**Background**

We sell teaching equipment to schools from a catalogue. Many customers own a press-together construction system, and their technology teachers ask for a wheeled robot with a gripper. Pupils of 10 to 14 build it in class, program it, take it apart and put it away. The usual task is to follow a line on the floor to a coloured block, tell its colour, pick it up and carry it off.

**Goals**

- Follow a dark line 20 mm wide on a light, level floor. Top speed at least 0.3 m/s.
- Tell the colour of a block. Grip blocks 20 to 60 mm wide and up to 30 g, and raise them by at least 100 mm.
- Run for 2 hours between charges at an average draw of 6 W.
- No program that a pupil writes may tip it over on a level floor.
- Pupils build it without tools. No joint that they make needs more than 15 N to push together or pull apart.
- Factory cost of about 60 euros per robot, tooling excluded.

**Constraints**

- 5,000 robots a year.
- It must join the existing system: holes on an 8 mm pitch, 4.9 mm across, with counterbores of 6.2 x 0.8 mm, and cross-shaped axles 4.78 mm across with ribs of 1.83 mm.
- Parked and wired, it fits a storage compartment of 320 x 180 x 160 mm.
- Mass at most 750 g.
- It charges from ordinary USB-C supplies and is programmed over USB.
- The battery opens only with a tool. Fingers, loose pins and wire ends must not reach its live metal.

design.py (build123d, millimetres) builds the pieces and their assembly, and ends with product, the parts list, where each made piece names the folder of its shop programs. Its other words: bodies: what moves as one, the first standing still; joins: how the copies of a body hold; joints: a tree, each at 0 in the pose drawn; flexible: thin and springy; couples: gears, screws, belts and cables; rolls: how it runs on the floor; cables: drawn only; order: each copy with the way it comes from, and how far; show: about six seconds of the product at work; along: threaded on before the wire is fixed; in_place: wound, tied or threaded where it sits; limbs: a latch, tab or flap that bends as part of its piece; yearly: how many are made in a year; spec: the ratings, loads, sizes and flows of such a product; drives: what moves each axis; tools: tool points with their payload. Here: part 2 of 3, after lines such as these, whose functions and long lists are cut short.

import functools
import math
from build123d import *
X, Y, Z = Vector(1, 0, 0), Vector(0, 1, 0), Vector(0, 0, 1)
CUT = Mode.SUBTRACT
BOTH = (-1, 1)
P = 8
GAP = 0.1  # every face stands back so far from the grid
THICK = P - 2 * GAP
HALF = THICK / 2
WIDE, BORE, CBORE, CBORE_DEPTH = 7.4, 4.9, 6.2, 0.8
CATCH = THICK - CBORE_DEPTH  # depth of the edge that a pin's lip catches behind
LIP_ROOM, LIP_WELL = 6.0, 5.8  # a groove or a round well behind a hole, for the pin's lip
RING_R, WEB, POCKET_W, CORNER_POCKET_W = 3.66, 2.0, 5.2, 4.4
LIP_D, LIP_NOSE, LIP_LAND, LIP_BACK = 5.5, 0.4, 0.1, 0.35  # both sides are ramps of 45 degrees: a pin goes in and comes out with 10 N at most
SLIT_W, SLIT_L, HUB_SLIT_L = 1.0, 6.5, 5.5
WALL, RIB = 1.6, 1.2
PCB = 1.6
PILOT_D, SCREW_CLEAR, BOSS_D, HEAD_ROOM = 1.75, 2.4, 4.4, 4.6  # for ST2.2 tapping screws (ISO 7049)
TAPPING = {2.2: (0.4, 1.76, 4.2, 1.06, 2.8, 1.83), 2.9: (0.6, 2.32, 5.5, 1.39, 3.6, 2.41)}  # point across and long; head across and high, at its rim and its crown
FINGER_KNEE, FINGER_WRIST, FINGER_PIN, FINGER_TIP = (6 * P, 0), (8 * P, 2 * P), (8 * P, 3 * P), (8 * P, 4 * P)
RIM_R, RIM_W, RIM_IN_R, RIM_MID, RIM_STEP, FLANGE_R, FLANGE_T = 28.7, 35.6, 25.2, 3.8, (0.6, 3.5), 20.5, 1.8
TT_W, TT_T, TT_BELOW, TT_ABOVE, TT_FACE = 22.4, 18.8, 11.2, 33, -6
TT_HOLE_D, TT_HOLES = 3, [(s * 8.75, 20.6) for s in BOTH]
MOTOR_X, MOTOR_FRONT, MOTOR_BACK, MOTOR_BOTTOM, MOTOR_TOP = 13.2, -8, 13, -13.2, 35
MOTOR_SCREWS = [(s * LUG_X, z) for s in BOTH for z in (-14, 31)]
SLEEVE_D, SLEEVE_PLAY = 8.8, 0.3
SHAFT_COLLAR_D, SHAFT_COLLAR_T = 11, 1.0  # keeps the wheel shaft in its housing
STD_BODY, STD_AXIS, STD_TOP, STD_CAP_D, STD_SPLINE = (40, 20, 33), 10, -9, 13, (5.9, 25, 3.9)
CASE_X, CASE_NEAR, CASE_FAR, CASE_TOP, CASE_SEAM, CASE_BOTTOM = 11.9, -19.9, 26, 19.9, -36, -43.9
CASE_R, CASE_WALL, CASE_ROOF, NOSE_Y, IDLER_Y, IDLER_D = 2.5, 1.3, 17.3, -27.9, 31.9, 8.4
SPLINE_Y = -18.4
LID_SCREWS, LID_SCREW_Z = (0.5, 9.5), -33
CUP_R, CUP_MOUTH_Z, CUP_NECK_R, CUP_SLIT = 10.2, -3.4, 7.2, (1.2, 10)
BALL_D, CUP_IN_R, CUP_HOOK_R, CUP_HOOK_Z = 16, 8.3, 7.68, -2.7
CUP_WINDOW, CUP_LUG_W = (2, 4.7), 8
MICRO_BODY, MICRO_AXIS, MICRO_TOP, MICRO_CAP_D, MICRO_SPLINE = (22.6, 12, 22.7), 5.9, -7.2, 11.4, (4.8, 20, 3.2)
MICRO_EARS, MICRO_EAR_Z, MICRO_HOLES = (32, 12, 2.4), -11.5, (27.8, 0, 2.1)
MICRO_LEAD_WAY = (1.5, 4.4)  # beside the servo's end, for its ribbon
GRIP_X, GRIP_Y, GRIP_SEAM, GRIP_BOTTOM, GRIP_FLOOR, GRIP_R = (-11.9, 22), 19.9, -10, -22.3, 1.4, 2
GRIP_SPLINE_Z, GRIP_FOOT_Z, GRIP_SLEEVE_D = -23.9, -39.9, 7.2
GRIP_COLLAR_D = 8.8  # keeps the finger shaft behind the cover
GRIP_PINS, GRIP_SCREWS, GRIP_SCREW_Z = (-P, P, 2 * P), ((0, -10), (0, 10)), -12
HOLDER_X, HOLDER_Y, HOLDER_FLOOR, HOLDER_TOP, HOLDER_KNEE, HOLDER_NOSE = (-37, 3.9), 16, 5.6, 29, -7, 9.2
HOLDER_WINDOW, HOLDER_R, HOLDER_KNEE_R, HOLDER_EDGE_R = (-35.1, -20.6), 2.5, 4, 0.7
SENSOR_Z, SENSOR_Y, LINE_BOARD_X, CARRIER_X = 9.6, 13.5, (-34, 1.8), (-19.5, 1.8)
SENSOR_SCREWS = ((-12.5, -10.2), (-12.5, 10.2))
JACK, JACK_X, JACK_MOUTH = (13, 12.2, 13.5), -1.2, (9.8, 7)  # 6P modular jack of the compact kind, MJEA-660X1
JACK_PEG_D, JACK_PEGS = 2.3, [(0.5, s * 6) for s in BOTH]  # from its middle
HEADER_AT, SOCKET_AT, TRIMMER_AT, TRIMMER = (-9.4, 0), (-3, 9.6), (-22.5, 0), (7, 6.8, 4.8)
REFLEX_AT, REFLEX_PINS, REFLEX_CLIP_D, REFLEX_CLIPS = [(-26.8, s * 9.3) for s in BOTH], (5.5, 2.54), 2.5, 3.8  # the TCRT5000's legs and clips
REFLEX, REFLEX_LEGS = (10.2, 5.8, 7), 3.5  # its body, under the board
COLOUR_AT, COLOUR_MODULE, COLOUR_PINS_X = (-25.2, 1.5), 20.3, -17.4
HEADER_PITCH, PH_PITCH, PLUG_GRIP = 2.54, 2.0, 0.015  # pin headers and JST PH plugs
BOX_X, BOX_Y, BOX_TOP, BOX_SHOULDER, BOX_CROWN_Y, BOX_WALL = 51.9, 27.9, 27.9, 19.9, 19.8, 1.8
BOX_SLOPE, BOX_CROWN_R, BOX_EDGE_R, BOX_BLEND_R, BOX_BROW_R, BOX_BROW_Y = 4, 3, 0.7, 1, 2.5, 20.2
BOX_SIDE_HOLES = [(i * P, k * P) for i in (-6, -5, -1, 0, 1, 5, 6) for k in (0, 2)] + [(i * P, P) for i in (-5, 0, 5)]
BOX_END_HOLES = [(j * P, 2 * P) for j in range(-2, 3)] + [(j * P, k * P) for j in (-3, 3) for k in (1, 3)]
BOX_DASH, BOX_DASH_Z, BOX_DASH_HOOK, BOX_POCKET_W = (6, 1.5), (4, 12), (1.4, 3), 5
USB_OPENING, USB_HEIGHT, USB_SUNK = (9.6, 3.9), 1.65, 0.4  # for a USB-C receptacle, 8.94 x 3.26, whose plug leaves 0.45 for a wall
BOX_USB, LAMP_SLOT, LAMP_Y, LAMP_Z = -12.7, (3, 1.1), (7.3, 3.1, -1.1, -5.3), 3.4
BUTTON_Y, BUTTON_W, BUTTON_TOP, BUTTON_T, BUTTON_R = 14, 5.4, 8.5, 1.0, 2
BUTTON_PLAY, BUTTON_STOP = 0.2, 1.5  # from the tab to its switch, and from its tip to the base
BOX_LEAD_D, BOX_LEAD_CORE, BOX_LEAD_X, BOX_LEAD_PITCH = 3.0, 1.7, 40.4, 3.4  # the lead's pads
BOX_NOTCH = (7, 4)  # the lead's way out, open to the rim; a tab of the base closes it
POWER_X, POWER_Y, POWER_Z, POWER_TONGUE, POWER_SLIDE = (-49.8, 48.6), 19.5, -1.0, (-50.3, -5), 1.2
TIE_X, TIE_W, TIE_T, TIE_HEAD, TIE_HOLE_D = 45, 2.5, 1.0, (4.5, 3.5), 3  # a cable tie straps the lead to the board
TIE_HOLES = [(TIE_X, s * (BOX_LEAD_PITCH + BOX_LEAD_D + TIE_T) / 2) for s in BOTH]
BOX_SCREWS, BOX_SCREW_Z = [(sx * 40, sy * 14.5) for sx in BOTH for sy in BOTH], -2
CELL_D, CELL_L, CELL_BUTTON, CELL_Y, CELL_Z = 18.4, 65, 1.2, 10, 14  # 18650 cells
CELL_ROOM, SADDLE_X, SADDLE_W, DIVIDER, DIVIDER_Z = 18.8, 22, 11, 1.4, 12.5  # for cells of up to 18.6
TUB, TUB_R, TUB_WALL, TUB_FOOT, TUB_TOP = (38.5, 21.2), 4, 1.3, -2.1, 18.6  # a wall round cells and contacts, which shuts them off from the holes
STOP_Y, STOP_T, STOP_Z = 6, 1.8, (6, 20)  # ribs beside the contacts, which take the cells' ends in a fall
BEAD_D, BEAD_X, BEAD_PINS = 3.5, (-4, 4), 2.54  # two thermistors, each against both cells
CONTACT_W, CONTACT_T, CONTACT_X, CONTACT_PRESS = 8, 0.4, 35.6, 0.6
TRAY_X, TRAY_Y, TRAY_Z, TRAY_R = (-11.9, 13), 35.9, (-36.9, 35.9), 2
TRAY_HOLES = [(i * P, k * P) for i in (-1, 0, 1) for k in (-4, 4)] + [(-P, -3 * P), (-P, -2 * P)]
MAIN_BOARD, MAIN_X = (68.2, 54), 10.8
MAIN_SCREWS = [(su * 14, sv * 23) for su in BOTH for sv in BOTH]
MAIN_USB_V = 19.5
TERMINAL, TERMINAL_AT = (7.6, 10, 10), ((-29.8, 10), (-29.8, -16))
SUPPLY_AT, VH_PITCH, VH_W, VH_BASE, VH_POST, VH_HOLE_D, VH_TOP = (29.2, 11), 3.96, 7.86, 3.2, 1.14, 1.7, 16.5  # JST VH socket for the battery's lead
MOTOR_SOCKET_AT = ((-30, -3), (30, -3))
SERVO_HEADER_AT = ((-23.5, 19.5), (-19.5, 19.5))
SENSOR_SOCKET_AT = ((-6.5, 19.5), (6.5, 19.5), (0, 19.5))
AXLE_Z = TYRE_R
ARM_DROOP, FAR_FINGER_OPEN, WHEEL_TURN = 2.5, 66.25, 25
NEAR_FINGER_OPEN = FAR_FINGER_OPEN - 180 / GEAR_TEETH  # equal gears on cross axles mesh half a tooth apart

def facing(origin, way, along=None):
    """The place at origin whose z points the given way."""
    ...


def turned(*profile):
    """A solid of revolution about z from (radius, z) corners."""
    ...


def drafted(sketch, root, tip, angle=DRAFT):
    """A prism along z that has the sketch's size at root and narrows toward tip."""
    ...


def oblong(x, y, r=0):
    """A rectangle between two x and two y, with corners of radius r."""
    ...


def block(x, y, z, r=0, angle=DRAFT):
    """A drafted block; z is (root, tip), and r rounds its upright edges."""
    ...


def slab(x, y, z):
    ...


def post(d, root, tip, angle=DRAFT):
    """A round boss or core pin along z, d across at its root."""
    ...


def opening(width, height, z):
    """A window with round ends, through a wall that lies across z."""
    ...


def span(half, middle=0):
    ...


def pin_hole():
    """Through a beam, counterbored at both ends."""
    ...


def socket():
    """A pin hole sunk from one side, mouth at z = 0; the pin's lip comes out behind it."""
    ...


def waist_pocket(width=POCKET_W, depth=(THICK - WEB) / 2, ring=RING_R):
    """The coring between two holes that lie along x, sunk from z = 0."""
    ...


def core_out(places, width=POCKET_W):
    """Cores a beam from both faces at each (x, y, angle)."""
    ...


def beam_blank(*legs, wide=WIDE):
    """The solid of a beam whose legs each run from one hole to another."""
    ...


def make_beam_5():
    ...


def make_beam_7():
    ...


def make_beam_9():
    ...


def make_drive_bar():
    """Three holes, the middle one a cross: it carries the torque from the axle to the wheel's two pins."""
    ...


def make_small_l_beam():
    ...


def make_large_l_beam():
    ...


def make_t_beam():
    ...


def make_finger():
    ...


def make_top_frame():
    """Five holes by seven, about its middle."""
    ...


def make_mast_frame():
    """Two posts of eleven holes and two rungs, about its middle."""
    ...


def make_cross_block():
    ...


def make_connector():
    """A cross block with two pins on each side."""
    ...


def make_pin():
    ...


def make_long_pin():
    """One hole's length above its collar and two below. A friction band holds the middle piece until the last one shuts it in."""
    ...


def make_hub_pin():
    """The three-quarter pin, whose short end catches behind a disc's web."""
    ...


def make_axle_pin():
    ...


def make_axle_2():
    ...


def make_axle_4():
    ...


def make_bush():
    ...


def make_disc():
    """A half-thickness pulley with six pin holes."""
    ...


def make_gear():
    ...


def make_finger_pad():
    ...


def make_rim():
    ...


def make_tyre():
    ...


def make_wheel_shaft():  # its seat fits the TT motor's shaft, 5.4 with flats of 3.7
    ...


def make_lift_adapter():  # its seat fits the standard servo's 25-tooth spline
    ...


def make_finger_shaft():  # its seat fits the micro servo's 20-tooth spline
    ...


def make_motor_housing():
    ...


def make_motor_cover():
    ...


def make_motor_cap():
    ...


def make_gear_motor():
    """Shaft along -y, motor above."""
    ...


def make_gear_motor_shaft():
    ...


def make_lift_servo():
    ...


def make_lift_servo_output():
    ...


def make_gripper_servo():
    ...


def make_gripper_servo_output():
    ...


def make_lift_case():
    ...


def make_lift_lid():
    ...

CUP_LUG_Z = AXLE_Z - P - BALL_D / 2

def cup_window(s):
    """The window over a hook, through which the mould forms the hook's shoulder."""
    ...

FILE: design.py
def make_castor_cup():
    """About the ball's centre. A slit parts it into two jaws, each with a hook that keeps the ball."""
    top = CUP_LUG_Z - HALF - 0.3
    with BuildPart() as cup:
        with BuildSketch(Plane.XZ):
            with BuildLine():
                ThreePointArc((CUP_R - 0.7, CUP_MOUTH_Z), (CUP_R, 1.5), (CUP_NECK_R, top))
                Polyline((CUP_NECK_R, top), (0, top), (0, BALL_D / 2), (1.8, BALL_D / 2), (1.9, top - 2), (CUP_NECK_R - 1.2, top - 2), (CUP_IN_R - 0.3, 2),
                         (CUP_IN_R, 0), (CUP_IN_R + GAP, CUP_MOUTH_Z), (CUP_R - 0.7, CUP_MOUTH_Z))
            make_face()
        revolve(axis=Axis.Z)
        add(slab(span(CUP_R + 1), span(CUP_SLIT[0] / 2), (CUP_MOUTH_Z, CUP_MOUTH_Z + CUP_SLIT[1])), mode=CUT)
        with BuildSketch(Plane.YZ):
            for s in BOTH:
                hook = [(CUP_HOOK_R, CUP_HOOK_Z), (CUP_HOOK_R, CUP_HOOK_Z - 0.2), (CUP_IN_R + 0.2, CUP_MOUTH_Z), (CUP_IN_R + 0.2, CUP_HOOK_Z)]
                Polygon(*[(s * r, z) for r, z in hook][::s], align=None)
        extrude(amount=CUP_WINDOW[0] / 2, both=True)
        add([cup_window(s) for s in BOTH], mode=CUT)
        with Locations(facing((0, 0, CUP_LUG_Z), X)):
            add([block(span(CUP_NECK_R), (-HALF - 1, 0), (0, s * (HALF - GAP))) for s in BOTH])
            beam_blank(((-P, 0), (P, 0)), wide=CUP_LUG_W)
            with GridLocations(P, 0, 3, 1):
                add(pin_hole(), mode=CUT)
            core_out([(s * P / 2, 0, 0) for s in BOTH])
    return cup.part


# ---------------------------------------------------------------- gripper module

MICRO_MIDDLE = MICRO_BODY[0] / 2 - MICRO_AXIS
GRIP_ROOM = (GRIP_X[0] + WALL, GRIP_X[1] - WALL), span(GRIP_Y - WALL)
GRIP_SEAT = GRIP_SPLINE_Z + MICRO_SPLINE[2] - SHAFT_COLLAR_T - 2 * SLEEVE_PLAY


def grip_side_cuts(s):
    return [facing((x, s * GRIP_Y, 0), s * Y) * socket() for x in GRIP_PINS]


def make_gripper_holder():
    ceiling, rail = HALF - WALL, GRIP_Y - CATCH
    with BuildPart() as holder:
        add(block(GRIP_X, span(GRIP_Y), (GRIP_SEAM, HALF), GRIP_R))
        chamfer(holder.edges().group_by(Axis.Z)[-1], 0.5)
        add(block(*GRIP_ROOM, (GRIP_SEAM, HALF - CATCH), 0.6), mode=CUT)
        add(block((GRIP_ROOM[0][0] + GAP, GRIP_ROOM[0][1] - GAP), span(rail), (HALF - CATCH, ceiling), 0.3), mode=CUT)
        with Locations(*GRIP_SCREWS):
            add(post(BOSS_D, ceiling, GRIP_SEAM))
            add(post(PILOT_D + 0.05, GRIP_SEAM, ceiling - 1), mode=CUT)
        for s in BOTH:
            # seats of the servo's ears, each with a peg
            x = MICRO_MIDDLE + s * MICRO_HOLES[0] / 2
            add(block((x - s * 1.6, x + s * 2), span(1.6), (ceiling, GRIP_SEAM)))
            with Locations((x, 0)):
                add(post(MICRO_HOLES[2] - 0.15, GRIP_SEAM, GRIP_SEAM - 2, 3))
            add(grip_side_cuts(s), mode=CUT)
            for x in GRIP_PINS:
                add(block(span(LIP_ROOM / 2 - GAP / 2, x), (s * (rail - RIB), s * rail), (GRIP_SEAM, LIP_D / 2 + GAP)), mode=CUT)
            with Locations((0, s * 2 * P, HALF)):
                add(socket(), mode=CUT)
        add(block(span(MICRO_BODY[0] / 2 + 0.15, MICRO_MIDDLE), span(MICRO_BODY[1] / 2 + 0.15), (ceiling - 1, HALF), 1), mode=CUT)
        add(block((-MICRO_AXIS - MICRO_LEAD_WAY[0], 0), span(MICRO_LEAD_WAY[1] / 2), (GRIP_SEAM, HALF)), mode=CUT)
    return holder.part


def make_gripper_cover():
    floor, ears = GRIP_BOTTOM + GRIP_FLOOR, GRIP_SEAM - MICRO_EARS[2]
    with BuildPart() as cover:
        add(block(GRIP_X, span(GRIP_Y), (GRIP_SEAM, GRIP_BOTTOM), GRIP_R))
        add(block(*GRIP_ROOM, (GRIP_SEAM, floor), 0.6), mode=CUT)
        for s in BOTH:
            x = MICRO_MIDDLE + s * MICRO_HOLES[0] / 2
            add([block((x - s * 1.6, x + s * 2), span(RIB / 2, y), (floor, ears)) for y in (-3.5, 3.5)])
        add(slab((GRIP_X[0] - 1, GRIP_X[1] + 1), span(MICRO_EARS[1] / 2 + GAP), (ears, GRIP_SEAM)), mode=CUT)
        with Locations(*GRIP_SCREWS):
            add(post(HEAD_ROOM + 2 * RIB + 0.4, floor, GRIP_SEAM))
            add(post(HEAD_ROOM + 0.2, GRIP_BOTTOM, GRIP_SCREW_Z), mode=CUT)
            add(post(SCREW_CLEAR, GRIP_SCREW_Z, GRIP_SEAM, 0), mode=CUT)
        with BuildSketch(mode=Mode.PRIVATE) as foot:
            with Locations((1.5 * P, 0)):
                SlotCenterToCenter(P, P + 0.2)
        add(drafted(foot.sketch, GRIP_BOTTOM, GRIP_FOOT_Z))
        add(post(GRIP_COLLAR_D + 2 * SLEEVE_PLAY + 2 * GRIP_FLOOR, GRIP_BOTTOM, GRIP_SEAT - GRIP_FLOOR))
        with Locations(*[facing((n * P, 0, GRIP_FOOT_Z), -Z) for n in (1, 2)]):
            add(socket(), mode=CUT)
            add(post(LIP_WELL + 0.1, GRIP_FOOT_Z - floor, -CATCH), mode=CUT)
        add([post(GRIP_COLLAR_D + 2 * SLEEVE_PLAY, floor, GRIP_SEAT), block((0, P), span(2), (floor, GRIP_SEAT))], mode=CUT)
        add(post(GRIP_SLEEVE_D + 2 * SLEEVE_PLAY - GAP, GRIP_SEAT - GRIP_FLOOR, floor, 0), mode=CUT)
    return cover.part


# ---------------------------------------------------------------- sensors

def holder_foot_cuts(s):
    mouth = s * (1.5 * P - GAP)
    return [*[facing((-n * P, mouth, 0), s * Y) * socket() for n in range(3)], *[facing((-n * P, mouth, 0), s * Y) * waist_pocket(CORNER_POCKET_W, 5) for n in (0.5, 1.5)]]


def make_sensor_holder():
    front, rear = HOLDER_X
    floor, rail = HOLDER_FLOOR + WALL, 1.5 * P - GAP
    with BuildPart() as holder:
        add(block(HOLDER_X, span(HOLDER_Y), (HOLDER_FLOOR, HOLDER_TOP), HOLDER_R))
        with BuildSketch(Plane.XZ) as flank:
            Polygon((front - 2, 0), (rear + 2, 0), (rear + 2, HOLDER_TOP), (HOLDER_KNEE, HOLDER_TOP), (front + 3.4, HOLDER_NOSE), (front - 2, HOLDER_NOSE - 1.6), align=None)
            fillet(flank.vertices().filter_by_position(Axis.X, front, rear), HOLDER_KNEE_R)
        extrude(amount=HOLDER_Y + 1, both=True, mode=Mode.INTERSECT)
        top = holder.faces().filter_by(lambda face: face.normal_at().Z > 0.5).edges()
        fillet(top.filter_by(lambda edge: top.count(edge) == 1), HOLDER_EDGE_R)
        add(block((front + WALL, rear - WALL), span(HOLDER_Y - WALL - 0.1), (HOLDER_TOP, floor), 0.8), mode=CUT)
        add(block(HOLDER_WINDOW, span(HOLDER_Y - WALL - 0.5), (floor, HOLDER_FLOOR), 0.5), mode=CUT)
        for s in BOTH:
            with BuildPart() as foot:
                add(block(span(P + WIDE / 2, -P), (s * (rail - CATCH), s * rail), (HOLDER_FLOOR, -WIDE / 2)))
                fillet(foot.faces().sort_by(Axis.Z)[0].edges().filter_by(Axis.Y), WIDE / 2 - 0.2)
            add(holder_foot_cuts(s), mode=CUT)
            add([block(x, span(2, s * (rail - CATCH / 2)), (floor, WIDE / 2), 0.8) for x in ((-9, -1.6), (-18.4, -15))], mode=CUT)
            add(block((-1, rear - 1), span(RIB / 2, s * (SENSOR_Y - 1)), (floor, SENSOR_Z)))
        with Locations(*SENSOR_SCREWS):
            add(post(BOSS_D + 0.4, floor, SENSOR_Z))
            add(post(PILOT_D, SENSOR_Z, SENSOR_Z - 5.6), mode=CUT)
        add(slab((rear - 3, rear + 1), span(JACK[1] / 2 + 0.3), (SENSOR_Z + PCB - 0.3, SENSOR_Z + PCB + JACK[2] + 0.3)), mode=CUT)
    return holder.part


def bare_board(x, y, holes, *tongues):
    with BuildSketch() as outline:
        add([oblong(x, y, 1.5), *[oblong(*tongue, 1.5) for tongue in tongues]])
        with Locations(*holes):
            Circle(SCREW_CLEAR / 2, mode=CUT)
    extrude(outline.sketch, amount=PCB)


def sensor_board(x):
    bare_board(x, span(SENSOR_Y), SENSOR_SCREWS)
    with Locations(*[(JACK_X + x, y) for x, y in JACK_PEGS]):
        add(post(JACK_PEG_D, 0, PCB, 0), mode=CUT)


def make_line_board():
    with BuildPart() as board:
        sensor_board(LINE_BOARD_X)
        with Locations(*REFLEX_AT):
            with GridLocations(0, REFLEX_CLIPS, 1, 2):
                add(post(REFLEX_CLIP_D, 0, PCB, 0), mode=CUT)
    return board.part


def make_carrier_board():
    with BuildPart() as board:
        sensor_board(CARRIER_X)
    return board.part


def make_colour_module():
    """The TCS34725 breakout, lying face down: chip and white lamp below, solder joints above."""
    half = COLOUR_MODULE / 2
    with BuildPart() as module:
        bare_board(span(half), span(half), [(2.5 - half, s * (half - 2.5)) for s in BOTH])
        add([slab(span(1.2, -1), span(1), (0, -0.7)), slab(span(1.5, -5), span(1), (0, -0.8))])
        with Locations((COLOUR_PINS_X - COLOUR_AT[0], 0, PCB)):
            with GridLocations(0, HEADER_PITCH, 1, 7):
                add(post(1.8, 0, 1.2, 28))
    return module.part


def make_modular_jack():
    length, width, height = JACK
    with BuildPart() as jack:
        Box(length, width, height, align=(Align.CENTER, Align.CENTER, Align.MIN))
        chamfer(jack.edges().group_by(Axis.Z)[-1], 0.3)
        add(slab((WALL - length / 2, length), span(JACK_MOUTH[0] / 2), (height - WALL - JACK_MOUTH[1], height - WALL)), mode=CUT)
        add(slab((WALL - length / 2, length), span(2), (WALL, height / 2)), mode=CUT)
        with Locations(*JACK_PEGS):
            add(post(JACK_PEG_D - 0.1, 0, -PCB - 0.8, 0))
    return jack.part


def make_trimmer():
    with BuildPart() as trimmer:
        Box(*TRIMMER, align=(Align.CENTER, Align.CENTER, Align.MIN))
        with Locations((0, 0, TRIMMER[2])):
            Cylinder(1.6, 0.6, mode=CUT)
            Box(2.8, 0.6, 2, mode=CUT)
            Box(0.6, 2.8, 2, mode=CUT)
    return trimmer.part


def make_reflex_sensor():
    """TCRT5000: infrared lamp and phototransistor side by side, looking along z. It stands on a foot with two clips, between its four legs."""
    with BuildPart() as sensor:
        with Locations((0, 0, REFLEX_LEGS)):
            Box(*REFLEX[:2], REFLEX[2] - 1.5, align=(Align.CENTER, Align.CENTER, Align.MIN))
        with GridLocations(4.6, 0, 2, 1):
            add(post(3, REFLEX_LEGS + 1, REFLEX_LEGS + REFLEX[2], 3))
        with GridLocations(*REFLEX_PINS, 2, 2):
            add(slab(span(0.25), span(0.25), (0, REFLEX_LEGS)))
        add(slab(span(1.6), span(REFLEX[1] / 2), (0, REFLEX_LEGS)))
        with GridLocations(0, REFLEX_CLIPS, 1, 2):
            add(post(REFLEX_CLIP_D - 0.1, 0, -PCB - 0.6, 3))
    return sensor.part


def make_ph_socket(ways):
    """JST PH top-entry socket, contacts along y, with the key slot in its -x wall."""
    length = (ways - 1) * PH_PITCH + 3.9
    with BuildPart() as shroud:
        add(slab(span(2.25), span(length / 2), (0, 6)))
        add(slab(span(1.75), span(length / 2 - 0.5), (1.5, 6)), mode=CUT)
        add(slab((-3, 0), span(length / 2 - 2.4), (2.5, 6)), mode=CUT)
    return shroud.part


def make_ph_plug(ways):
    length = (ways - 1) * PH_PITCH + 3.9
    with BuildPart() as plug:
        add(slab(span(1.75 + PLUG_GRIP), span(length / 2 - 0.5), (1.5, 6.4)))
        add(slab(span(2.1), span(length / 2 - 0.1), (6.4, 8)))
        add(slab((-2.25, 0), span(length / 2 - 2.5), (2.6, 6.4)))
    return plug.part


def make_pin_header(ways):
    with BuildPart() as header:
        with GridLocations(0, HEADER_PITCH, 1, ways):
            add(slab(span(0.32), span(0.32), (0, HEADER_PITCH + 6)))
        add(slab(span(HEADER_PITCH / 2), span(ways * HEADER_PITCH / 2), (0, HEADER_PITCH)))
    return header.part


def make_servo_plug():
    """Three ways at 2.54. The plus wire is the middle one, so a plug turned round does no harm."""
    with BuildPart() as plug:
        add(slab(span(HEADER_PITCH / 2), span(1.5 * HEADER_PITCH), (0, 14)))
        chamfer(plug.edges().filter_by(Axis.Z).group_by(Axis.X)[0], 0.6)
        with GridLocations(0, HEADER_PITCH, 1, 3):
            add(slab(span(0.32 - PLUG_GRIP), span(0.32), (0, 7)), mode=CUT)
    return plug.part


def make_vh_socket():
    """JST VH, two ways along y. The wall at +x keys the plug and takes its latch."""
    with BuildPart() as header:
        add(slab((-3.7, 4.8), span(VH_W / 2), (0, VH_BASE)))
        add(slab((3.6, 4.8), span(2.6), (0, 9.4)))
        with GridLocations(0, VH_PITCH, 1, 2):
            add(slab(span(VH_POST / 2), span(VH_POST / 2), (0, 10.9)))
    return header.part


def make_vh_plug():
    with BuildPart() as plug:
        add(slab((-4.2, 3.4), span(VH_W / 2), (VH_BASE, VH_TOP)))
        add([slab((0, 6.2), span(2), (10, 11.2)), slab((5, 6.2), span(2), (6, VH_TOP - 1))])
        with GridLocations(0, VH_PITCH, 1, 2):
            add(slab(span(VH_POST / 2 - PLUG_GRIP), span(VH_POST / 2), (0, 11.5)), mode=CUT)
    return plug.part


def make_screw_terminal():
    """Two ways at 5.0; the wires enter from -x."""
    depth, length, height = TERMINAL
    with BuildPart() as terminal:
        Box(depth, length, height, align=(Align.CENTER, Align.CENTER, Align.MIN))
        chamfer(terminal.edges().group_by(Axis.Z)[-1].filter_by(Axis.Y), 1.4)
        with GridLocations(0, length / 2, 1, 2):
            add(post(3.6, height, height - 1.5, 0), mode=CUT)
            add(slab(span(1.6), span(0.3), (height - 2.3, height)), mode=CUT)
            add(slab((-depth, 1), span(1.7), (1.4, 5.4)), mode=CUT)
    return terminal.part


# ---------------------------------------------------------------- battery box

def box_side_cuts(s):
    """All that pierces a long wall: pin holes, their coring, and windows that clear the lips of the other pins."""
    def on_wall(x, z):
        return facing((x, s * BOX_Y, z), s * Y)

    through, (hook, rise) = (1, -BOX_WALL - 0.4), BOX_DASH_HOOK
    return [*[on_wall(*at) * socket() for at in BOX_SIDE_HOLES],
            *[on_wall(t * 6 * P, 2 * P) * post(BORE, -CATCH - 0.2, -P, 0) for t in BOTH],  # on through the upper corners, which are thicker
            *[on_wall(i * P, k * P) * waist_pocket(BOX_POCKET_W, BOX_WALL + 0.6) for i in (-5.5, -0.5, 0.5, 5.5) for k in (0, 2)],
            *[on_wall(t * n * P, z) * slab(span(BOX_DASH[0] / 2), span(BOX_DASH[1] / 2), through) for t in BOTH for n in (2, 3, 4) for z in BOX_DASH_Z],
            *[on_wall(n * P + (BOX_DASH[0] - hook) / 2, z + t * rise / 2) * slab(span(hook / 2), span(rise / 2), depth)
              for n in (-2, 4) for t, z, depth in zip(BOTH, BOX_DASH_Z, (through, (1, -1)))],
            *[on_wall(t * (BOX_X - CATCH - SLIT_W / 2), P) * slab(span(SLIT_W / 2), span(LIP_ROOM / 2), (1, -P)) for t in BOTH]]


def box_end_cuts(s):
    """All that pierces an end wall. The front has the USB-C socket, the lamps and the button's tab, the rear the lead's opening."""
    def on_wall(y, z):
        return facing((s * BOX_X, y, z), s * X)

    through, side = (1, -BOX_WALL - 0.6), BOX_Y - CATCH
    with BuildSketch() as row_ends:
        add(oblong(span(side), span(LIP_ROOM / 2)))
        add(oblong(span(2 * P + 2), span(P)), mode=CUT)
        with GridLocations(4 * P, 0, 2, 1):
            Circle(RING_R, mode=CUT)
    cuts = [*[on_wall(*at) * socket() for at in BOX_END_HOLES],
            *[on_wall((j + 0.5) * P, 2 * P) * waist_pocket(BOX_POCKET_W, BOX_WALL + 0.6) for j in range(-2, 2)],
            *[on_wall(0, 2 * P) * drafted(pocket, *through, 0) for pocket in row_ends.faces()],
            *[on_wall(t * (side - 0.7), 0) * slab(span(0.7), span(BOX_POCKET_W / 2), through) for t in BOTH]]
    if s > 0:
        return [*cuts, on_wall(0, 0) * block(span(BOX_NOTCH[0] / 2), (-P, BOX_NOTCH[1]), through, 1.5, 0)]
    with BuildSketch() as tab_slit:
        add(oblong(span(BUTTON_W / 2 + SLIT_W), (-P, BUTTON_TOP)))
        add(oblong(span(BUTTON_W / 2), (-HALF, 2 * P), BUTTON_R), mode=CUT)
    return [*cuts, on_wall(BOX_USB, POWER_Z + PCB + USB_HEIGHT) * opening(*USB_OPENING, through),
            *[on_wall(y, LAMP_Z) * slab(span(LAMP_SLOT[0] / 2), span(LAMP_SLOT[1] / 2), through) for y in LAMP_Y],
            facing((-BOX_X, BUTTON_Y, 0), -X, -Y) * drafted(tab_slit.sketch, *through, 0)]


def box_top_cuts():
    def on_shoulder(n):
        return [Pos(s * n * P, t * 3 * P, BOX_SHOULDER) for s in BOTH for t in BOTH]

    return [*[place * socket() for n in (2, 3, 4) for place in on_shoulder(n)], *[place * waist_pocket(CORNER_POCKET_W, 5) for n in (2.5, 3.5) for place in on_shoulder(n)]]


def cell_stop(end, s, y, z):
    """A rib from the tub's wall to the front (-1) or rear (1) end of the cell on side s. At the plus end it passes the button."""
    return block((end * (CELL_L / 2 + GAP - CELL_BUTTON * (end == s)), end * (TUB[0] - TUB_WALL - 2 * end * GAP)), span(STOP_T / 2, s * y), z)


def tub_room():
    return block(span(TUB[0] - TUB_WALL), span(TUB[1] - TUB_WALL), (TUB_FOOT, TUB_TOP), TUB_R - TUB_WALL)


def crown_room():
    """The hollow over the cells. Its long edges follow the crown's round, which keeps the wall even."""
    with BuildPart() as room:
        add(block(span(BOX_X - BOX_WALL - 0.2), span(BOX_CROWN_Y - CASE_WALL), (BOX_SHOULDER - CATCH, BOX_TOP - WALL)))
        fillet(room.edges().group_by(Axis.Z)[-1].filter_by(Axis.X), BOX_CROWN_R - CASE_WALL)
        ends = room.faces().sort_by(Axis.X)
        fillet([edge for face in (ends[0], ends[-1]) for edge in face.edges().sort_by(Axis.Z)[1:]], 0.5)
    return room.part


def cell_tub():
    """All that stands inside the shell round the cells. The board passes under its ends, and the middle holes' inner walls fill the gaps in its sides."""
    (x, y), foot, board = TUB, TUB_FOOT, POWER_Z + PCB + 0.2
    with BuildPart() as tub:
        add(block(span(x), span(y), (BOX_TOP - 1, foot), TUB_R))
        add([block((s * a, s * b), span(y + 0.9), (BOX_SHOULDER, foot)) for s in BOTH for a, b in ((P, 1.5 * P + 0.8), (x - TUB_R, x - TUB_WALL - 0.2))])
        add(tub_room(), mode=CUT)
        add(block(span(x - TUB_WALL - 0.25), span(BOX_CROWN_Y - CASE_WALL - 0.05), (TUB_TOP, BOX_TOP), TUB_WALL), mode=CUT)
        add([block(span(P + LIP_ROOM / 2 + 0.2), span(BOX_Y), (foot, TUB_TOP + 0.25)), block(span(BOX_X), span(POWER_Y + 0.25), (foot, board))], mode=CUT)
        add(block(span(x - 0.6), span(DIVIDER / 2), (BOX_TOP - 1, DIVIDER_Z)))
        add([cell_stop(-1, s, CELL_Y + t * STOP_Y, (BOX_TOP - 1, STOP_Z[0])) for s in BOTH for t in BOTH])
    return tub.part

def make_battery_shell():
    """Open below. Each pin hole passes the outer wall and a thin inner wall that its pin's lip catches behind."""
    end, side, deck = BOX_X - CATCH, BOX_Y - CATCH, BOX_SHOULDER - CATCH
    room_x, room_y = BOX_X - BOX_WALL, BOX_Y - BOX_WALL
    bays = ((-1.5 * P + 0.4, 1.5 * P - 0.4), (4.5 * P + 0.4, end), (-end, -4.5 * P - 0.4))
    with BuildPart() as shell:
        with BuildSketch(Plane.YZ) as section:
            flank = [(BOX_Y, -HALF), (BOX_Y, BOX_SHOULDER - BOX_SLOPE), (BOX_Y - BOX_SLOPE, BOX_SHOULDER), (BOX_CROWN_Y, BOX_SHOULDER), (BOX_CROWN_Y - 0.3, BOX_TOP)]
            Polygon(*flank, *[(-y, z) for y, z in reversed(flank)], align=None)
            for (y, z), r in zip(flank[1:], (BOX_CROWN_R, BOX_CROWN_R, BOX_BLEND_R, BOX_CROWN_R)):
                fillet([section.vertices().sort_by_distance((s * y, z, 0))[0] for s in BOTH], r)
        extrude(amount=end + 1, both=True)
        for s in BOTH:
            with BuildPart() as plate:
                with BuildSketch(Plane.XZ):
                    Polygon((s * end, -HALF), (s * BOX_X, -HALF), (s * BOX_X, BOX_TOP), (s * (end + 0.15), BOX_TOP), (s * end, BOX_SHOULDER), align=None)
                extrude(amount=BOX_Y, both=True)
                fillet(plate.edges().group_by(Axis.Z)[-1].filter_by(Axis.X), HALF)
                fillet(plate.faces().sort_by(Axis((0, 0, 0), s * X))[-1].edges(), BOX_EDGE_R)
                for t in BOTH:
                    foot = slab((s * 6 * P, s * (BOX_X + 1)), (t * side, t * (BOX_Y + 1)), (-P, 0))
                    add(foot - facing((s * 6 * P, 0, 0), Y) * post(THICK + 0.2, -BOX_X, BOX_X, 0), mode=CUT)
            with BuildSketch(Plane.XZ):
                add(oblong((s * (BOX_X - BOX_BROW_R), s * (BOX_X + 1)), (BOX_TOP - BOX_BROW_R, BOX_TOP + 1)))
                with Locations((s * (BOX_X - BOX_BROW_R), BOX_TOP - BOX_BROW_R)):
                    Circle(BOX_BROW_R, mode=CUT)
            extrude(amount=BOX_BROW_Y, both=True, mode=CUT)
            # the bosses of the upper holes stand out of the sloping shoulders
            with Locations(*[facing((x, s * BOX_Y, z), s * Y) for x, z in BOX_SIDE_HOLES if z > P and abs(x) < end]):
                add(post(WIDE, 0, -BOX_SLOPE - 1, 0))
            with Locations(*[(s * n * P, t * 3 * P) for n in (2, 3, 4) for t in BOTH]):
                add(post(WIDE, deck + 2, BOX_SHOULDER))
        with BuildPart(mode=CUT):
            add(block(span(end), span(room_y), (-HALF, deck)))
            add(block(span(room_x), span(side), (-HALF, deck)))
            add([crown_room(), tub_room()])
            for bay in bays:
                add(block((bay[0] + 0.2, bay[1] - 0.2), span(room_y - 0.2), (deck, 2 * P - 0.4)))
                add(block((bay[0] + 0.3, bay[1] - 0.3), span(side + 0.6), (deck, BOX_SHOULDER - 1.05)))
            for s in BOTH:
                add(block((s * (end - 1), s * (room_x - 0.2)), span(side - 0.2), (deck, BOX_SHOULDER - 1.05)))
                for bay in bays:
                    add(block((bay[0] - 0.4, bay[1] + 0.4), (s * (side - 0.2), s * (side + RIB + 0.2)), (BOX_SHOULDER, -HALF)), mode=CUT)
                add(block((s * (end - 0.1), s * (end + RIB + 0.1)), span(side - RIB), (BOX_TOP, deck - 0.6)), mode=CUT)
                add(block(span(RIB / 2 + GAP, s * SADDLE_X), span(TUB[1] - 0.6), (BOX_TOP, CELL_Z - CELL_D / 2 + CELL_ROOM + GAP)), mode=CUT)
            add(cell_tub(), mode=CUT)
            with Locations(*BOX_SCREWS):
                add(post(BOSS_D + 0.4, BOX_TOP, POWER_Z + PCB), mode=CUT)
            add(block((BUTTON_T - BOX_X, 1 - room_x), span((BUTTON_W + SLIT_W) / 2, BUTTON_Y), (-HALF, BUTTON_TOP)))  # the button's tab is thinner, and springs
            add(block((POWER_TONGUE[0] - 0.25, 1 - room_x), (-POWER_Y - 0.3, POWER_TONGUE[1] + 0.3), (-HALF, POWER_Z + PCB + USB_OPENING[1] + 0.5)))  # room for the board's tongue
        with Locations(*BOX_SCREWS):
            add(post(PILOT_D + 0.05, POWER_Z + PCB, 2 * P), mode=CUT)
        add(box_top_cuts(), mode=CUT)
        for s in BOTH:
            add(box_side_cuts(s), mode=CUT)
            add(box_end_cuts(s), mode=CUT)
    return shell.part


def saddle_places():
    return [(sx * SADDLE_X, sy * CELL_Y) for sx in BOTH for sy in BOTH]


def make_battery_base():
    floor = WALL - HALF
    with BuildPart() as base:
        with BuildSketch(Plane.XY.offset(-HALF)):
            add(oblong(span(BOX_X - BOX_WALL - 0.2), span(BOX_Y - P - GAP), 1))
            for s in BOTH:
                add(oblong(span(1.5 * P - 0.4, s * 3 * P), span(BOX_Y - BOX_WALL - 0.2), 1))
            add(oblong((0, BOX_X - BOX_EDGE_R), span(BOX_NOTCH[0] / 2 - 0.2)))
            add(oblong((-BOX_X, BUTTON_T + BUTTON_STOP - BOX_X), span(BUTTON_W / 2 + SLIT_W, BUTTON_Y)), mode=CUT)
        extrude(amount=WALL)
        # ribs close the gap under the board at both ends of the tub
        add([block(span(RIB / 2, s * (TUB[0] - TUB_WALL / 2)), span(BOX_SCREWS[0][1]), (floor, POWER_Z)) for s in BOTH])
        with Locations(*BOX_SCREWS):
            add(post(HEAD_ROOM + 2 * RIB, floor, POWER_Z))
            add(post(HEAD_ROOM, -HALF, BOX_SCREW_Z), mode=CUT)
            add(post(SCREW_CLEAR, BOX_SCREW_Z, POWER_Z, 0), mode=CUT)
        with Locations(*saddle_places()):
            add(block(span(WALL / 2), span(SADDLE_W / 2), (floor, CELL_Z - CELL_D / 2 + 3)))
        with Locations(*[(0, s * CELL_Y, CELL_Z + (CELL_ROOM - CELL_D) / 2) for s in BOTH]):
            Cylinder(CELL_ROOM / 2, CELL_L, rotation=(0, 90, 0), mode=CUT)
        add([cell_stop(1, s, CELL_Y - STOP_Y, (floor, STOP_Z[1])) for s in BOTH])
        # a tab closes the lead's notch
        add(block((BOX_X - BOX_WALL - 0.4, BOX_X - BOX_EDGE_R), span(BOX_NOTCH[0] / 2 - 0.2), (floor, POWER_Z + PCB - GAP)))
        with GridLocations(P, 4 * P, 2, 2):
            add(post(3, floor, POWER_Z))
    return base.part


def make_power_board():
    with BuildPart() as board:
        bare_board(POWER_X, span(POWER_Y), BOX_SCREWS, ((POWER_TONGUE[0], 0), (-POWER_Y, POWER_TONGUE[1])))
        with BuildSketch():
            with Locations(*saddle_places()):
                SlotCenterToCenter(SADDLE_W, WALL + 0.6, rotation=90)
            for s in BOTH:
                stop = cell_stop(1, s, CELL_Y - STOP_Y, (0, 1)).bounding_box()
                add(oblong((stop.min.X - 0.4, stop.max.X + 0.4), (stop.min.Y - 0.3, stop.max.Y + 0.3), 0.6))
                with Locations((BOX_LEAD_X, s * BOX_LEAD_PITCH / 2)):
                    Circle(BOX_LEAD_CORE / 2)
            with Locations(*TIE_HOLES):
                Circle(TIE_HOLE_D / 2)
        extrude(amount=PCB, mode=CUT)
    return board.part


def make_cable_tie():
    """Drawn tight round both wires of the battery's lead, which run along z, and round the board under them."""
    half = (BOX_LEAD_PITCH + BOX_LEAD_D) / 2
    with BuildPart() as tie:
        with BuildSketch():
            add(oblong(span(half + TIE_T), (-PCB - TIE_T, BOX_LEAD_D + TIE_T), TIE_T))
            add(oblong(span(TIE_HEAD[0] / 2), (BOX_LEAD_D, BOX_LEAD_D + TIE_HEAD[1]), 0.5))
            add(oblong(span(half), (-PCB, BOX_LEAD_D)), mode=CUT)
        extrude(amount=TIE_W / 2, both=True)
    return tie.part


def make_thermistor():
    """A bead on two legs, as high as the cusp under the two cells."""
    high = CELL_Z - math.sqrt(((CELL_D + BEAD_D) / 2) ** 2 - CELL_Y ** 2) - POWER_Z - PCB
    with BuildPart() as bead:
        with Locations((0, 0, high)):
            Sphere(BEAD_D / 2)
        with GridLocations(BEAD_PINS, 0, 2, 1):
            add(post(0.5, 0, high, 0))
    return bead.part


def make_cell():
    can = CELL_L - CELL_BUTTON
    with BuildPart() as cell:
        add(turned((0, 0), (CELL_D / 2 - 0.4, 0), (CELL_D / 2, 0.5), (CELL_D / 2, can - 0.5), (CELL_D / 2 - 0.4, can), (3.3, can), (3.3, CELL_L), (0, CELL_L)))
    return cell.part


def make_cell_contact():
    """A leaf on a solder foot; its bow is drawn into the cell's end, toward -x."""
    bow, high = CELL_L / 2 - CONTACT_PRESS - CONTACT_X, CELL_Z - POWER_Z - PCB
    line = [(bow - 1, 0), (0, 0), (0, high + 5), (-1, high + 5), (bow, high + 1), (bow, high - 1), (bow + 0.8, high - 3)]
    inner = [(bow + 0.8 + CONTACT_T, high - 3), (bow + CONTACT_T, high - 1), (bow + CONTACT_T, high + 0.9), (-0.8, high + 5 - CONTACT_T),
             (-CONTACT_T, high + 5 - CONTACT_T), (-CONTACT_T, CONTACT_T), (bow - 1, CONTACT_T)]
    with BuildPart() as contact:
        with BuildSketch(Plane.XZ):
            Polygon(*line, *inner, align=None)
        extrude(amount=CONTACT_W / 2, both=True)
    return contact.part


# ---------------------------------------------------------------- controller
# The holder and its board are drawn with z toward the robot's rear, x toward the far side and y upward.

def tray_side_cuts(s):
    """Pin holes and their coring. The near wall has the USB-C socket's window."""
    cuts = [*[facing((s * TRAY_Y, up, back), s * X) * socket() for back, up in TRAY_HOLES],
            *[facing((s * TRAY_Y, k * 4 * P, n * P / 2), s * X, Z) * waist_pocket(CORNER_POCKET_W, WALL + 0.9) for k in BOTH for n in BOTH]]
    window = block(span(USB_OPENING[0] / 2), (-USB_OPENING[1] / 2, P), (1, -3), 1.6, 0)  # open to the rim, so that the board drops in
    return cuts if s > 0 else [*cuts, facing((-TRAY_Y, MAIN_USB_V, MAIN_X - USB_HEIGHT), -X, -Y) * window]


def make_controller_holder():
    front, rim = TRAY_X
    floor, inner = front + WALL, TRAY_Y - CATCH
    with BuildPart() as tray:
        add(block(span(TRAY_Y), TRAY_Z, (rim, front), TRAY_R))
        add(block(span(TRAY_Y - WALL), (TRAY_Z[0] + WALL + 0.4, TRAY_Z[1] - WALL), (rim, floor), 0.6), mode=CUT)
        for s in BOTH:
            wall = (s * (inner - 0.3), s * (inner + RIB + 0.4))
            add(block(wall, (3.5 * P, TRAY_Z[1] - 0.8), (floor, rim)))
            add(block(wall, (TRAY_Z[0] + 0.8, -3.5 * P), (floor, rim)))
            add(block(wall, (-4 * P, -1.5 * P), (floor, -HALF)))
            add([block((s * (inner + 1), s * (TRAY_Y - 1)), (t * 4 * P, t * (TRAY_Y - 0.6)), (floor, -P)) for t in BOTH])
            add(tray_side_cuts(s), mode=CUT)
            for up in {up for back, up in TRAY_HOLES}:  # grooves for the pins' lips
                add(block((s * (inner - 1.5), s * (inner + 0.2)), span(LIP_ROOM / 2 + GAP, up), (rim, -P - LIP_D / 2 - GAP)), mode=CUT)
        with Locations(*MAIN_SCREWS):
            add(post(BOSS_D + 0.4, floor, MAIN_X))
            add(post(PILOT_D + 0.05, MAIN_X, MAIN_X - 2 * P), mode=CUT)
    return tray.part


def make_controller_board():
    with BuildPart() as board:
        bare_board(span(MAIN_BOARD[0] / 2), span(MAIN_BOARD[1] / 2), MAIN_SCREWS)
        with Locations(SUPPLY_AT):
            with GridLocations(0, VH_PITCH, 1, 2):
                add(post(VH_HOLE_D, 0, PCB, 0), mode=CUT)
    return board.part


def make_screw(d, length):
    """Pan-head tapping screw with a cross recess."""
    tip, cone, head, side, crown, high = TAPPING[d]
    with BuildPart() as screw:
        add(turned((0, -length), (tip / 2, -length), (d / 2, cone - length), (d / 2, 0), (head / 2, 0), (head / 2, side), (crown / 2, high), (0, high)))
        add([slab(span(d / 2), span(0.25), (high - 1, high)), slab(span(0.25), span(d / 2), (high - 1, high))], mode=CUT)
    return screw.part


def make_ball():
    with BuildPart() as ball:
        Sphere(BALL_D / 2)
    return ball.part


# ---------------------------------------------------------------- places

def cell(i, j, k, along=X, holes=Z):
    """A place on the kit's grid, counted in holes."""
    return facing((i * P, j * P, k * P), holes, along)


def grid(i, j, k, along=X, holes=Z):
    """Counted from the middle of the wheel axle: i to the rear, j to the far side, k upward."""
    return Pos(0, 0, AXLE_Z) * cell(i, j, k, along, holes)


def on_arm(i, j, k, along=X, holes=Z):
    return ARM * cell(i, j, k, along, holes)


def each(make_place):
    """The near side's place, then the far side's."""
    return [make_place(s) for s in BOTH]


SIDES = ((1, -1), (2, 1))  # the number of the copy, and its side
LIFT = grid(-5, 0, 5)
ARM = LIFT * Rot(0, -ARM_DROOP, 0)
GRIPPER = on_arm(-7, 0, 0)
FAR_FINGER = on_arm(-7, 0, -5.5) * Rot(0, 0, 180 - FAR_FINGER_OPEN)
NEAR_FINGER = on_arm(-7, -2, -5.5) * Rot(0, 0, 180 + NEAR_FINGER_OPEN)
FINGERS = ((NEAR_FINGER, -1), (FAR_FINGER, 1))
GRIP_SPLINE = GRIPPER * Rot(0, 0, 180 - FAR_FINGER_OPEN) * facing((0, 0, GRIP_SPLINE_Z), -Z)
LIFT_SPLINE = ARM * facing((0, SPLINE_Y, 0), -Y)
WHEELS = each(lambda s: grid(0, 7 * s, 0, X.rotate(Axis.Y, -WHEEL_TURN), s * Y))
MOTORS = each(lambda s: grid(0, 3 * s, 0, -s * X))
HOUSINGS = each(lambda s: grid(0, 3 * s, 0, -s * X, -s * Y))
BALL = Pos(-7 * P, 0, BALL_D / 2)
BOX = grid(2, 0, 10)
TRAY = grid(5, 0, 5, Y, X)
MAIN_TOP = TRAY * Pos(0, 0, MAIN_X + PCB)
HOLDERS = [*each(lambda s: grid(-6, 6 * s, -3)), on_arm(-9, 0, 0)]
SENSOR_TOPS = [holder * Pos(0, 0, SENSOR_Z + PCB) for holder in HOLDERS]
SMALL_SOCKETS = [top * Pos(*SOCKET_AT) * Rot(0, 0, -90) for top in SENSOR_TOPS] + [MAIN_TOP * Pos(*at) for at in SENSOR_SOCKET_AT]
LARGE_SOCKETS = [MAIN_TOP * Pos(*at) for at in MOTOR_SOCKET_AT]
SUPPLY = MAIN_TOP * Pos(*SUPPLY_AT)
SERVO_HEADERS = [MAIN_TOP * Pos(*at) for at in SERVO_HEADER_AT]

# Fasteners by the step that puts them in: their places, and the pieces that each one goes into
PINS = {
    "motors": [(grid(-2.5, 2 * s, 2, Y, X), "Mast frame-1", f"Motor housing-{n}") for n, s in SIDES],
    "tie": [(grid(2.5, 2 * s, 2, Y, X), "Beam 5-6", f"Motor housing-{n}") for n, s in SIDES],
    "castor": [(grid(-6.5, s, -1, Y, X), "Lift lid-1", "Castor cup-1") for s in BOTH],
    "nose": [(grid(-3, -2.5, 5, X, Y), "Mast frame-1", "Cross block-1")],
    "tongue": [(grid(i, 0, 7.5), "Lift case-1", "Beam 5-5") for i in (-6, -4)],
    "block": [(grid(-3, 0, 8.5), "Beam 5-5", "Cross block-2")],
    **{f"side {n}": [(grid(i, 2.5 * s, 9, X, Y), "Top frame-1", f"Beam 5-{n + 2}") for i in (-1, 1)] for n, s in SIDES},
    **{f"box {n}": [(grid(-3, 3.5 * s, k, X, Y), "Battery shell-1", f"Beam 5-{n}") for k in (10, 11)]
       + [(grid(i, 3.5 * s, 10, X, Y), "Battery shell-1", f"Small L-beam-{n}") for i in (1, 3)] for n, s in SIDES},
    **{f"tray {n}": [(grid(i, 4.5 * s, 9, X, Y), "Controller holder-1", f"Beam 7-{n}") for i in (4, 6)] for n, s in SIDES},
    **{f"bracket {n}": [(grid(-3, 2.5 * s, -1, X, Y), "Mast frame-1", f"Dark L-beam-{n}")] for n, s in SIDES},
    **{f"rail {n}": [(grid(-2, 3.5 * s, -3, X, Y), f"Dark L-beam-{n}", f"Beam 7-{n + 2}")] for n, s in SIDES},
    **{f"sensor {n}": [(grid(i, 4.5 * s, -3, X, Y), f"Beam 7-{n + 2}", f"Sensor holder-{n}") for i in (-8, -6)] for n, s in SIDES},
    **{f"carrier {n}": [(on_arm(i, 2.5 * s, 0, X, Y), "Gripper holder-1", f"Beam 7-{n + 4}") for i in (-8, -6)] for n, s in SIDES},
}
HUB_PINS = {f"hub {n}": [(on_arm(i, 4.5 * s, 0, X, s * Y), ("Disc-2", "Idler disc-1")[n - 1], f"Beam 9-{n}") for i in BOTH] for n, s in SIDES}
LONG_PINS = {  # the pieces on the short end (none at a wheel), on the band and on the tip
    "mast": [(grid(-3.5, 2 * s, 0, Y, -X), "Lift lid-1", "Mast frame-1", f"Motor housing-{n}") for n, s in SIDES],
    **{f"rail {n}": [(grid(3, 3.5 * s, 9, X, -s * Y), f"Beam 5-{n + 2}", f"Small L-beam-{n}", f"Beam 7-{n}")] for n, s in SIDES},
    **{f"bracket {n}": [(grid(-3, 2.5 * s, -3, X, -s * Y), "Mast frame-1", f"Dark L-beam-{n}", f"Beam 7-{n + 2}")] for n, s in SIDES},
    **{f"wheel {n}": [(WHEELS[n - 1] * Pos(t * P, 0, P / 2), f"Rim-{n}", f"Drive bar-{n}") for t in BOTH] for n, s in SIDES},
    "foot": [(on_arm(i, 0, -5), "Gripper cover-1", "T-beam-1", "Large L-beam-1") for i in (-6, -5)],
}
AXLE_PINS = {
    "block": [(grid(-3.5, s, 9, Y, -X), "Top frame-1", "Cross block-2") for s in BOTH],
    **{f"pad {n}": [(FINGERS[n - 1][0] * Pos(FINGER_PIN[0], s * FINGER_PIN[1], -P / 2), f"Finger-{n}", f"Finger pad-{n}")] for n, s in SIDES},
}
SHORT_SCREWS = {
    **{f"motor {n}": [(HOUSINGS[n - 1] * Pos(x, -z, MOTOR_BACK + WALL),) for x, z in MOTOR_SCREWS] for n, s in SIDES},
    "lift": [(LIFT * facing((CASE_X, y, LID_SCREW_Z), X),) for y in LID_SCREWS],
    **{f"sensor {n + 1}": [(top * Pos(*at),) for at in SENSOR_SCREWS] for n, top in enumerate(SENSOR_TOPS)},
    "tray": [(MAIN_TOP * Pos(*at),) for at in MAIN_SCREWS],
}
MOTOR_BOLTS = {f"motor {n}": [(HOUSINGS[n - 1] * Pos(x, -z, TT_FACE + TT_T),) for x, z in TT_HOLES] for n, s in SIDES}
LONG_SCREWS = {
    "box": [(BOX * facing((x, y, BOX_SCREW_Z), -Z),) for x, y in BOX_SCREWS],
    "gripper": [(GRIPPER * facing((x, y, GRIP_SCREW_Z), -Z),) for x, y in GRIP_SCREWS],
}


def places(table):
    return [row[0] for rows in table.values() for row in rows]


def named(piece, table):
    """The copies' names for each step of a table."""
    count = iter(range(1, len(places(table)) + 1))
    return {step: [f"{piece}-{next(count)}" for row in rows] for step, rows in table.items()}


def caught(piece, table):
    """Each copy's name, with the pieces that it goes into."""
    return [(name, row[1:]) for step, names in named(piece, table).items() for name, row in zip(names, table[step])]


if __name__ == "__main__":
    beam_5, beam_7, beam_9, small_l, large_l = make_beam_5(), make_beam_7(), make_beam_9(), make_small_l_beam(), make_large_l_beam()
    connector, cross_block, pin, long_pin, axle_pin = make_connector(), make_cross_block(), make_pin(), make_long_pin(), make_axle_pin()
    axle_2, axle_4, bush, disc, gear, finger, pad = make_axle_2(), make_axle_4(), make_bush(), make_disc(), make_gear(), make_finger(), make_finger_pad()
    rim, tyre, wheel_shaft, housing, cover, cap = make_rim(), make_tyre(), make_wheel_shaft(), make_motor_housing(), make_motor_cover(), make_motor_cap()
    motor, motor_shaft, holder, line_board, battery, contact = make_gear_motor(), make_gear_motor_shaft(), make_sensor_holder(), make_line_board(), make_cell(), make_cell_contact()
    jack, trimmer, terminal, servo_plug, header_3 = make_modular_jack(), make_trimmer(), make_screw_terminal(), make_servo_plug(), make_pin_header(3)
    socket_3, socket_6, plug_3, plug_6, short_screw, long_screw = make_ph_socket(3), make_ph_socket(6), make_ph_plug(3), make_ph_plug(6), make_screw(2.2, 6.5), make_screw(2.2, 9.5)
    hub_pin, drive_bar, reflex, header_6, thermistor, motor_screw = make_hub_pin(), make_drive_bar(), make_reflex_sensor(), make_pin_header(6), make_thermistor(), make_screw(2.9, 25)
    assembly = Compound(children=[
        grid(-3, 0, 2, Z, X) * make_mast_frame(),  # Mast frame-1
        grid(-1, 0, 9) * make_top_frame(),  # Top frame-1
        *[grid(-3, 4 * s, 7, Z, Y) * beam_5 for s in BOTH],  # Beam 5
        *[grid(-1, 3 * s, 9, X, Y) * beam_5 for s in BOTH],  # Beam 5
        grid(-6, 0, 8) * beam_5,  # Beam 5-5
        grid(3, -2, 2, Y, X) * beam_5,  # Beam 5-6
        *[grid(0, 5 * s, 9, X, Y) * beam_7 for s in BOTH],  # Beam 7
        *[grid(-8, 4 * s, -3, X, Y) * beam_7 for s in BOTH],  # Beam 7
        *[on_arm(-11, 3 * s, 0, X, Y) * beam_7 for s in BOTH],  # Beam 7
        *[on_arm(-7, 5 * s, 0, X, Y) * beam_9 for s in BOTH],  # Beam 9
        *[grid(3, 4 * s, 10, -X, -Y) * small_l for s in BOTH],  # Small L-beam
        *[grid(-3, 3 * s, -3, X, -Y) * large_l for s in BOTH],  # Dark L-beam
        on_arm(-7, 0, -6.5, X, -Z) * large_l,  # Large L-beam-1
        on_arm(-4, 0, -5.5, -X) * make_t_beam(),  # T-beam-1
        *[grid(-3, 3 * s, 8, Z, X) * connector for s in BOTH],  # Connector
        *[grid(1, 4 * s, 9) * connector for s in BOTH],  # Connector
        *[on_arm(-6, 4 * s, 0) * connector for s in BOTH],  # Connector
        *[on_arm(-10, 2 * s, 0) * connector for s in BOTH],  # Connector
        grid(-3, -3, 5, Z, X) * cross_block,  # Cross block-1
        grid(-3, 0, 9, Y, X) * cross_block,  # Cross block-2
        *[place * pin for place in places(PINS)],  # Pin
        *[place * hub_pin for place in places(HUB_PINS)],  # Hub pin
        *[place * long_pin for place in places(LONG_PINS)],  # Long pin
        *[place * axle_pin for place in places(AXLE_PINS)],  # Axle pin
        *[grid(-4.5, -3, k, Y, X) * axle_4 for k in (4, 6)],  # Grey axle
        NEAR_FINGER * Pos(0, 0, -P / 2) * axle_4,  # Black axle-1
        *[place * Pos(FINGER_TIP[0], s * FINGER_TIP[1], -P / 2) * axle_2 for place, s in FINGERS],  # Red axle
        on_arm(0, 4.25, 0, X, Y) * axle_2,  # Idler axle-1
        *[place * Pos(0, 0, P) * bush for place in (*WHEELS, NEAR_FINGER)],  # Bush
        *[on_arm(0, j, 0, X, Y) * disc for j in (-3.75, -4.25)],  # Disc
        *[place * Pos(0, 0, -P) * drive_bar for place in WHEELS],  # Drive bar
        on_arm(0, 4.25, 0, X, Y) * disc,  # Idler disc-1
        *[place * Rot(90 - 90 * s, 0, 0) * finger for place, s in FINGERS],  # Finger
        *[place * Pos(FINGER_TIP[0], s * (FINGER_TIP[1] - P / 2), -P) * Rot(0, 0, 90) * pad for place, s in FINGERS],  # Finger pad
        *[place * Pos(0, 0, -2 * P) * gear for place, s in FINGERS],  # Gear
        *[place * rim for place in WHEELS],  # Rim
        *[place * Pos(0, 0, RIM_MID) * tyre for place in WHEELS],  # Tyre
        *[place * Pos(0, 0, SLEEVE_PLAY - TT_FACE - 4 * P) * wheel_shaft for place in WHEELS],  # Wheel shaft
        *[place * Pos(0, 0, -TT_FACE - 4 * P) * motor_shaft for place in WHEELS],  # Gear motor shaft
        *[place * motor for place in MOTORS],  # Gear motor
        *[place * Pos(0, 0, MOTOR_TOP) * cap for place in MOTORS],  # Motor cap
        *[place * housing for place in HOUSINGS],  # Motor housing
        *[place * Pos(0, 0, MOTOR_BACK) * cover for place in HOUSINGS],  # Motor cover
        LIFT * make_lift_case(),  # Lift case-1
        LIFT * make_lift_lid(),  # Lift lid-1
        LIFT * facing((0, SPLINE_Y, 0), -Y, -Z) * make_lift_servo(),  # Lift servo-1
        LIFT_SPLINE * make_lift_servo_output(),  # Lift servo output-1
        LIFT_SPLINE * Pos(0, 0, SLEEVE_PLAY - STD_SPLINE[2]) * make_lift_adapter(),  # Lift adapter-1
        BALL * make_castor_cup(),  # Castor cup-1
        BALL * make_ball(),  # Castor ball-1
        GRIPPER * make_gripper_holder(),  # Gripper holder-1
        GRIPPER * make_gripper_cover(),  # Gripper cover-1
        GRIPPER * facing((0, 0, GRIP_SPLINE_Z), -Z) * make_gripper_servo(),  # Gripper servo-1
        GRIP_SPLINE * make_gripper_servo_output(),  # Gripper servo output-1
        GRIP_SPLINE * Pos(0, 0, SLEEVE_PLAY - MICRO_SPLINE[2]) * make_finger_shaft(),  # Finger shaft-1
        *[place * holder for place in HOLDERS],  # Sensor holder
        *[place * Pos(0, 0, SENSOR_Z) * line_board for place in HOLDERS[:2]],  # Line board
        HOLDERS[2] * Pos(0, 0, SENSOR_Z) * make_carrier_board(),  # Carrier board-1
        SENSOR_TOPS[2] * Pos(*COLOUR_AT) * make_colour_module(),  # Colour module-1
        *[top * Pos(JACK_X, 0) * jack for top in SENSOR_TOPS],  # Modular jack
        *[top * Pos(*TRIMMER_AT) * trimmer for top in SENSOR_TOPS[:2]],  # Trimmer
        *[top * facing((*at, -PCB), -Z) * reflex for top in SENSOR_TOPS[:2] for at in REFLEX_AT],  # Reflex sensor
        *[top * Pos(*HEADER_AT) * header_6 for top in SENSOR_TOPS],  # Sensor header
        *[place * socket_3 for place in SMALL_SOCKETS],  # Sensor socket
        *[place * plug_3 for place in SMALL_SOCKETS],  # Sensor plug
        BOX * make_battery_shell(),  # Battery shell-1
        BOX * make_battery_base(),  # Battery base-1
        BOX * Pos(0, 0, POWER_Z) * make_power_board(),  # Power board-1
        *[BOX * facing((-s * CELL_L / 2, s * CELL_Y, CELL_Z), s * X) * battery for s in BOTH],  # Cell
        *[BOX * facing((t * CONTACT_X, s * CELL_Y, POWER_Z + PCB), Z, t * X) * contact for s in BOTH for t in BOTH],  # Cell contact
        *[BOX * Pos(x, 0, POWER_Z + PCB) * thermistor for x in BEAD_X],  # Thermistor
        BOX * facing((TIE_X, 0, POWER_Z + PCB), X) * make_cable_tie(),  # Cable tie-1
        TRAY * make_controller_holder(),  # Controller holder-1
        TRAY * Pos(0, 0, MAIN_X) * make_controller_board(),  # Controller board-1
        *[MAIN_TOP * Pos(*at) * terminal for at in TERMINAL_AT],  # Screw terminal
        SUPPLY * make_vh_socket(),  # Battery socket-1
        SUPPLY * make_vh_plug(),  # Battery plug-1
        *[place * socket_6 for place in LARGE_SOCKETS],  # Motor socket
        *[place * plug_6 for place in LARGE_SOCKETS],  # Motor plug
        *[place * header_3 for place in SERVO_HEADERS],  # Servo header
        *[place * Pos(0, 0, HEADER_PITCH) * servo_plug for place in SERVO_HEADERS],  # Servo plug
        *[place * short_screw for place in places(SHORT_SCREWS)],  # Short screw
        *[place * long_screw for place in places(LONG_SCREWS)],  # Long screw
        *[place * motor_screw for place in places(MOTOR_BOLTS)],  # Motor screw
    ])


# ---------------------------------------------------------------- product

def xyz(v):
    return [round(c, 4) for c in v]


def spot(place, *local):
    return xyz((place * Pos(*local)).position if local else place.position)


def copies(piece, *numbers):
    return [f"{piece}-{n}" for n in numbers]


def put(names, way=None, travel=40):
    step = {"put": [names] if isinstance(names, str) else names}
    return step if way is None else {**step, "from": xyz(way), "travel": travel}


def lead(d, colours, *route):
    """Wires side by side. Each point of the route is (body, place, step from wire to wire), with the wires' heading at both ends."""
    points = [Vector(row[1]) for row in route]
    ways = [row[3] if len(row) > 3 else (points[n + 1] - points[n]).normalized() + (points[n] - points[n - 1]).normalized() for n, row in enumerate(route)]
    return [{"d": d, "finish": f"{colour} plastic", "through": [[row[0], xyz(point + Vector(row[2]) * (n - (len(colours) - 1) / 2)), xyz(Vector(way).normalized())]
                                                                  for row, point, way in zip(route, points, ways)]} for n, colour in enumerate(colours)]


def along(step, *points, body="frame"):
    return [(body, point, step) for point in points]


def made(folder, finish, material="ABS"):
    return {"folder": folder, "material": material, "finish": finish}


def bought(name, finish, grams, material="PA6"):
    return {"bought": name, "finish": finish, "material": material, "grams": grams}


LIGHT, DARK, BLACK, WHITE = "#b4b8bb plastic", "#55595d plastic", "#1c1c1e plastic", "#f2efe4 plastic"
RED, BROWN, ORANGE, YELLOW, INK = "#e0452c", "#4a2420", "#f08a1e", "#e6c822", "#18181a"
ACETAL = "acetal (POM)"
GEAR_MOTOR = "TT gear motor 6 V 1:90 with Hall encoder, 1 A stalled"
LIFT_SERVO = "standard servo 40 x 20 x 36, 25-tooth spline, 4.8-6 V, 0.4 N m, 1 A stalled"
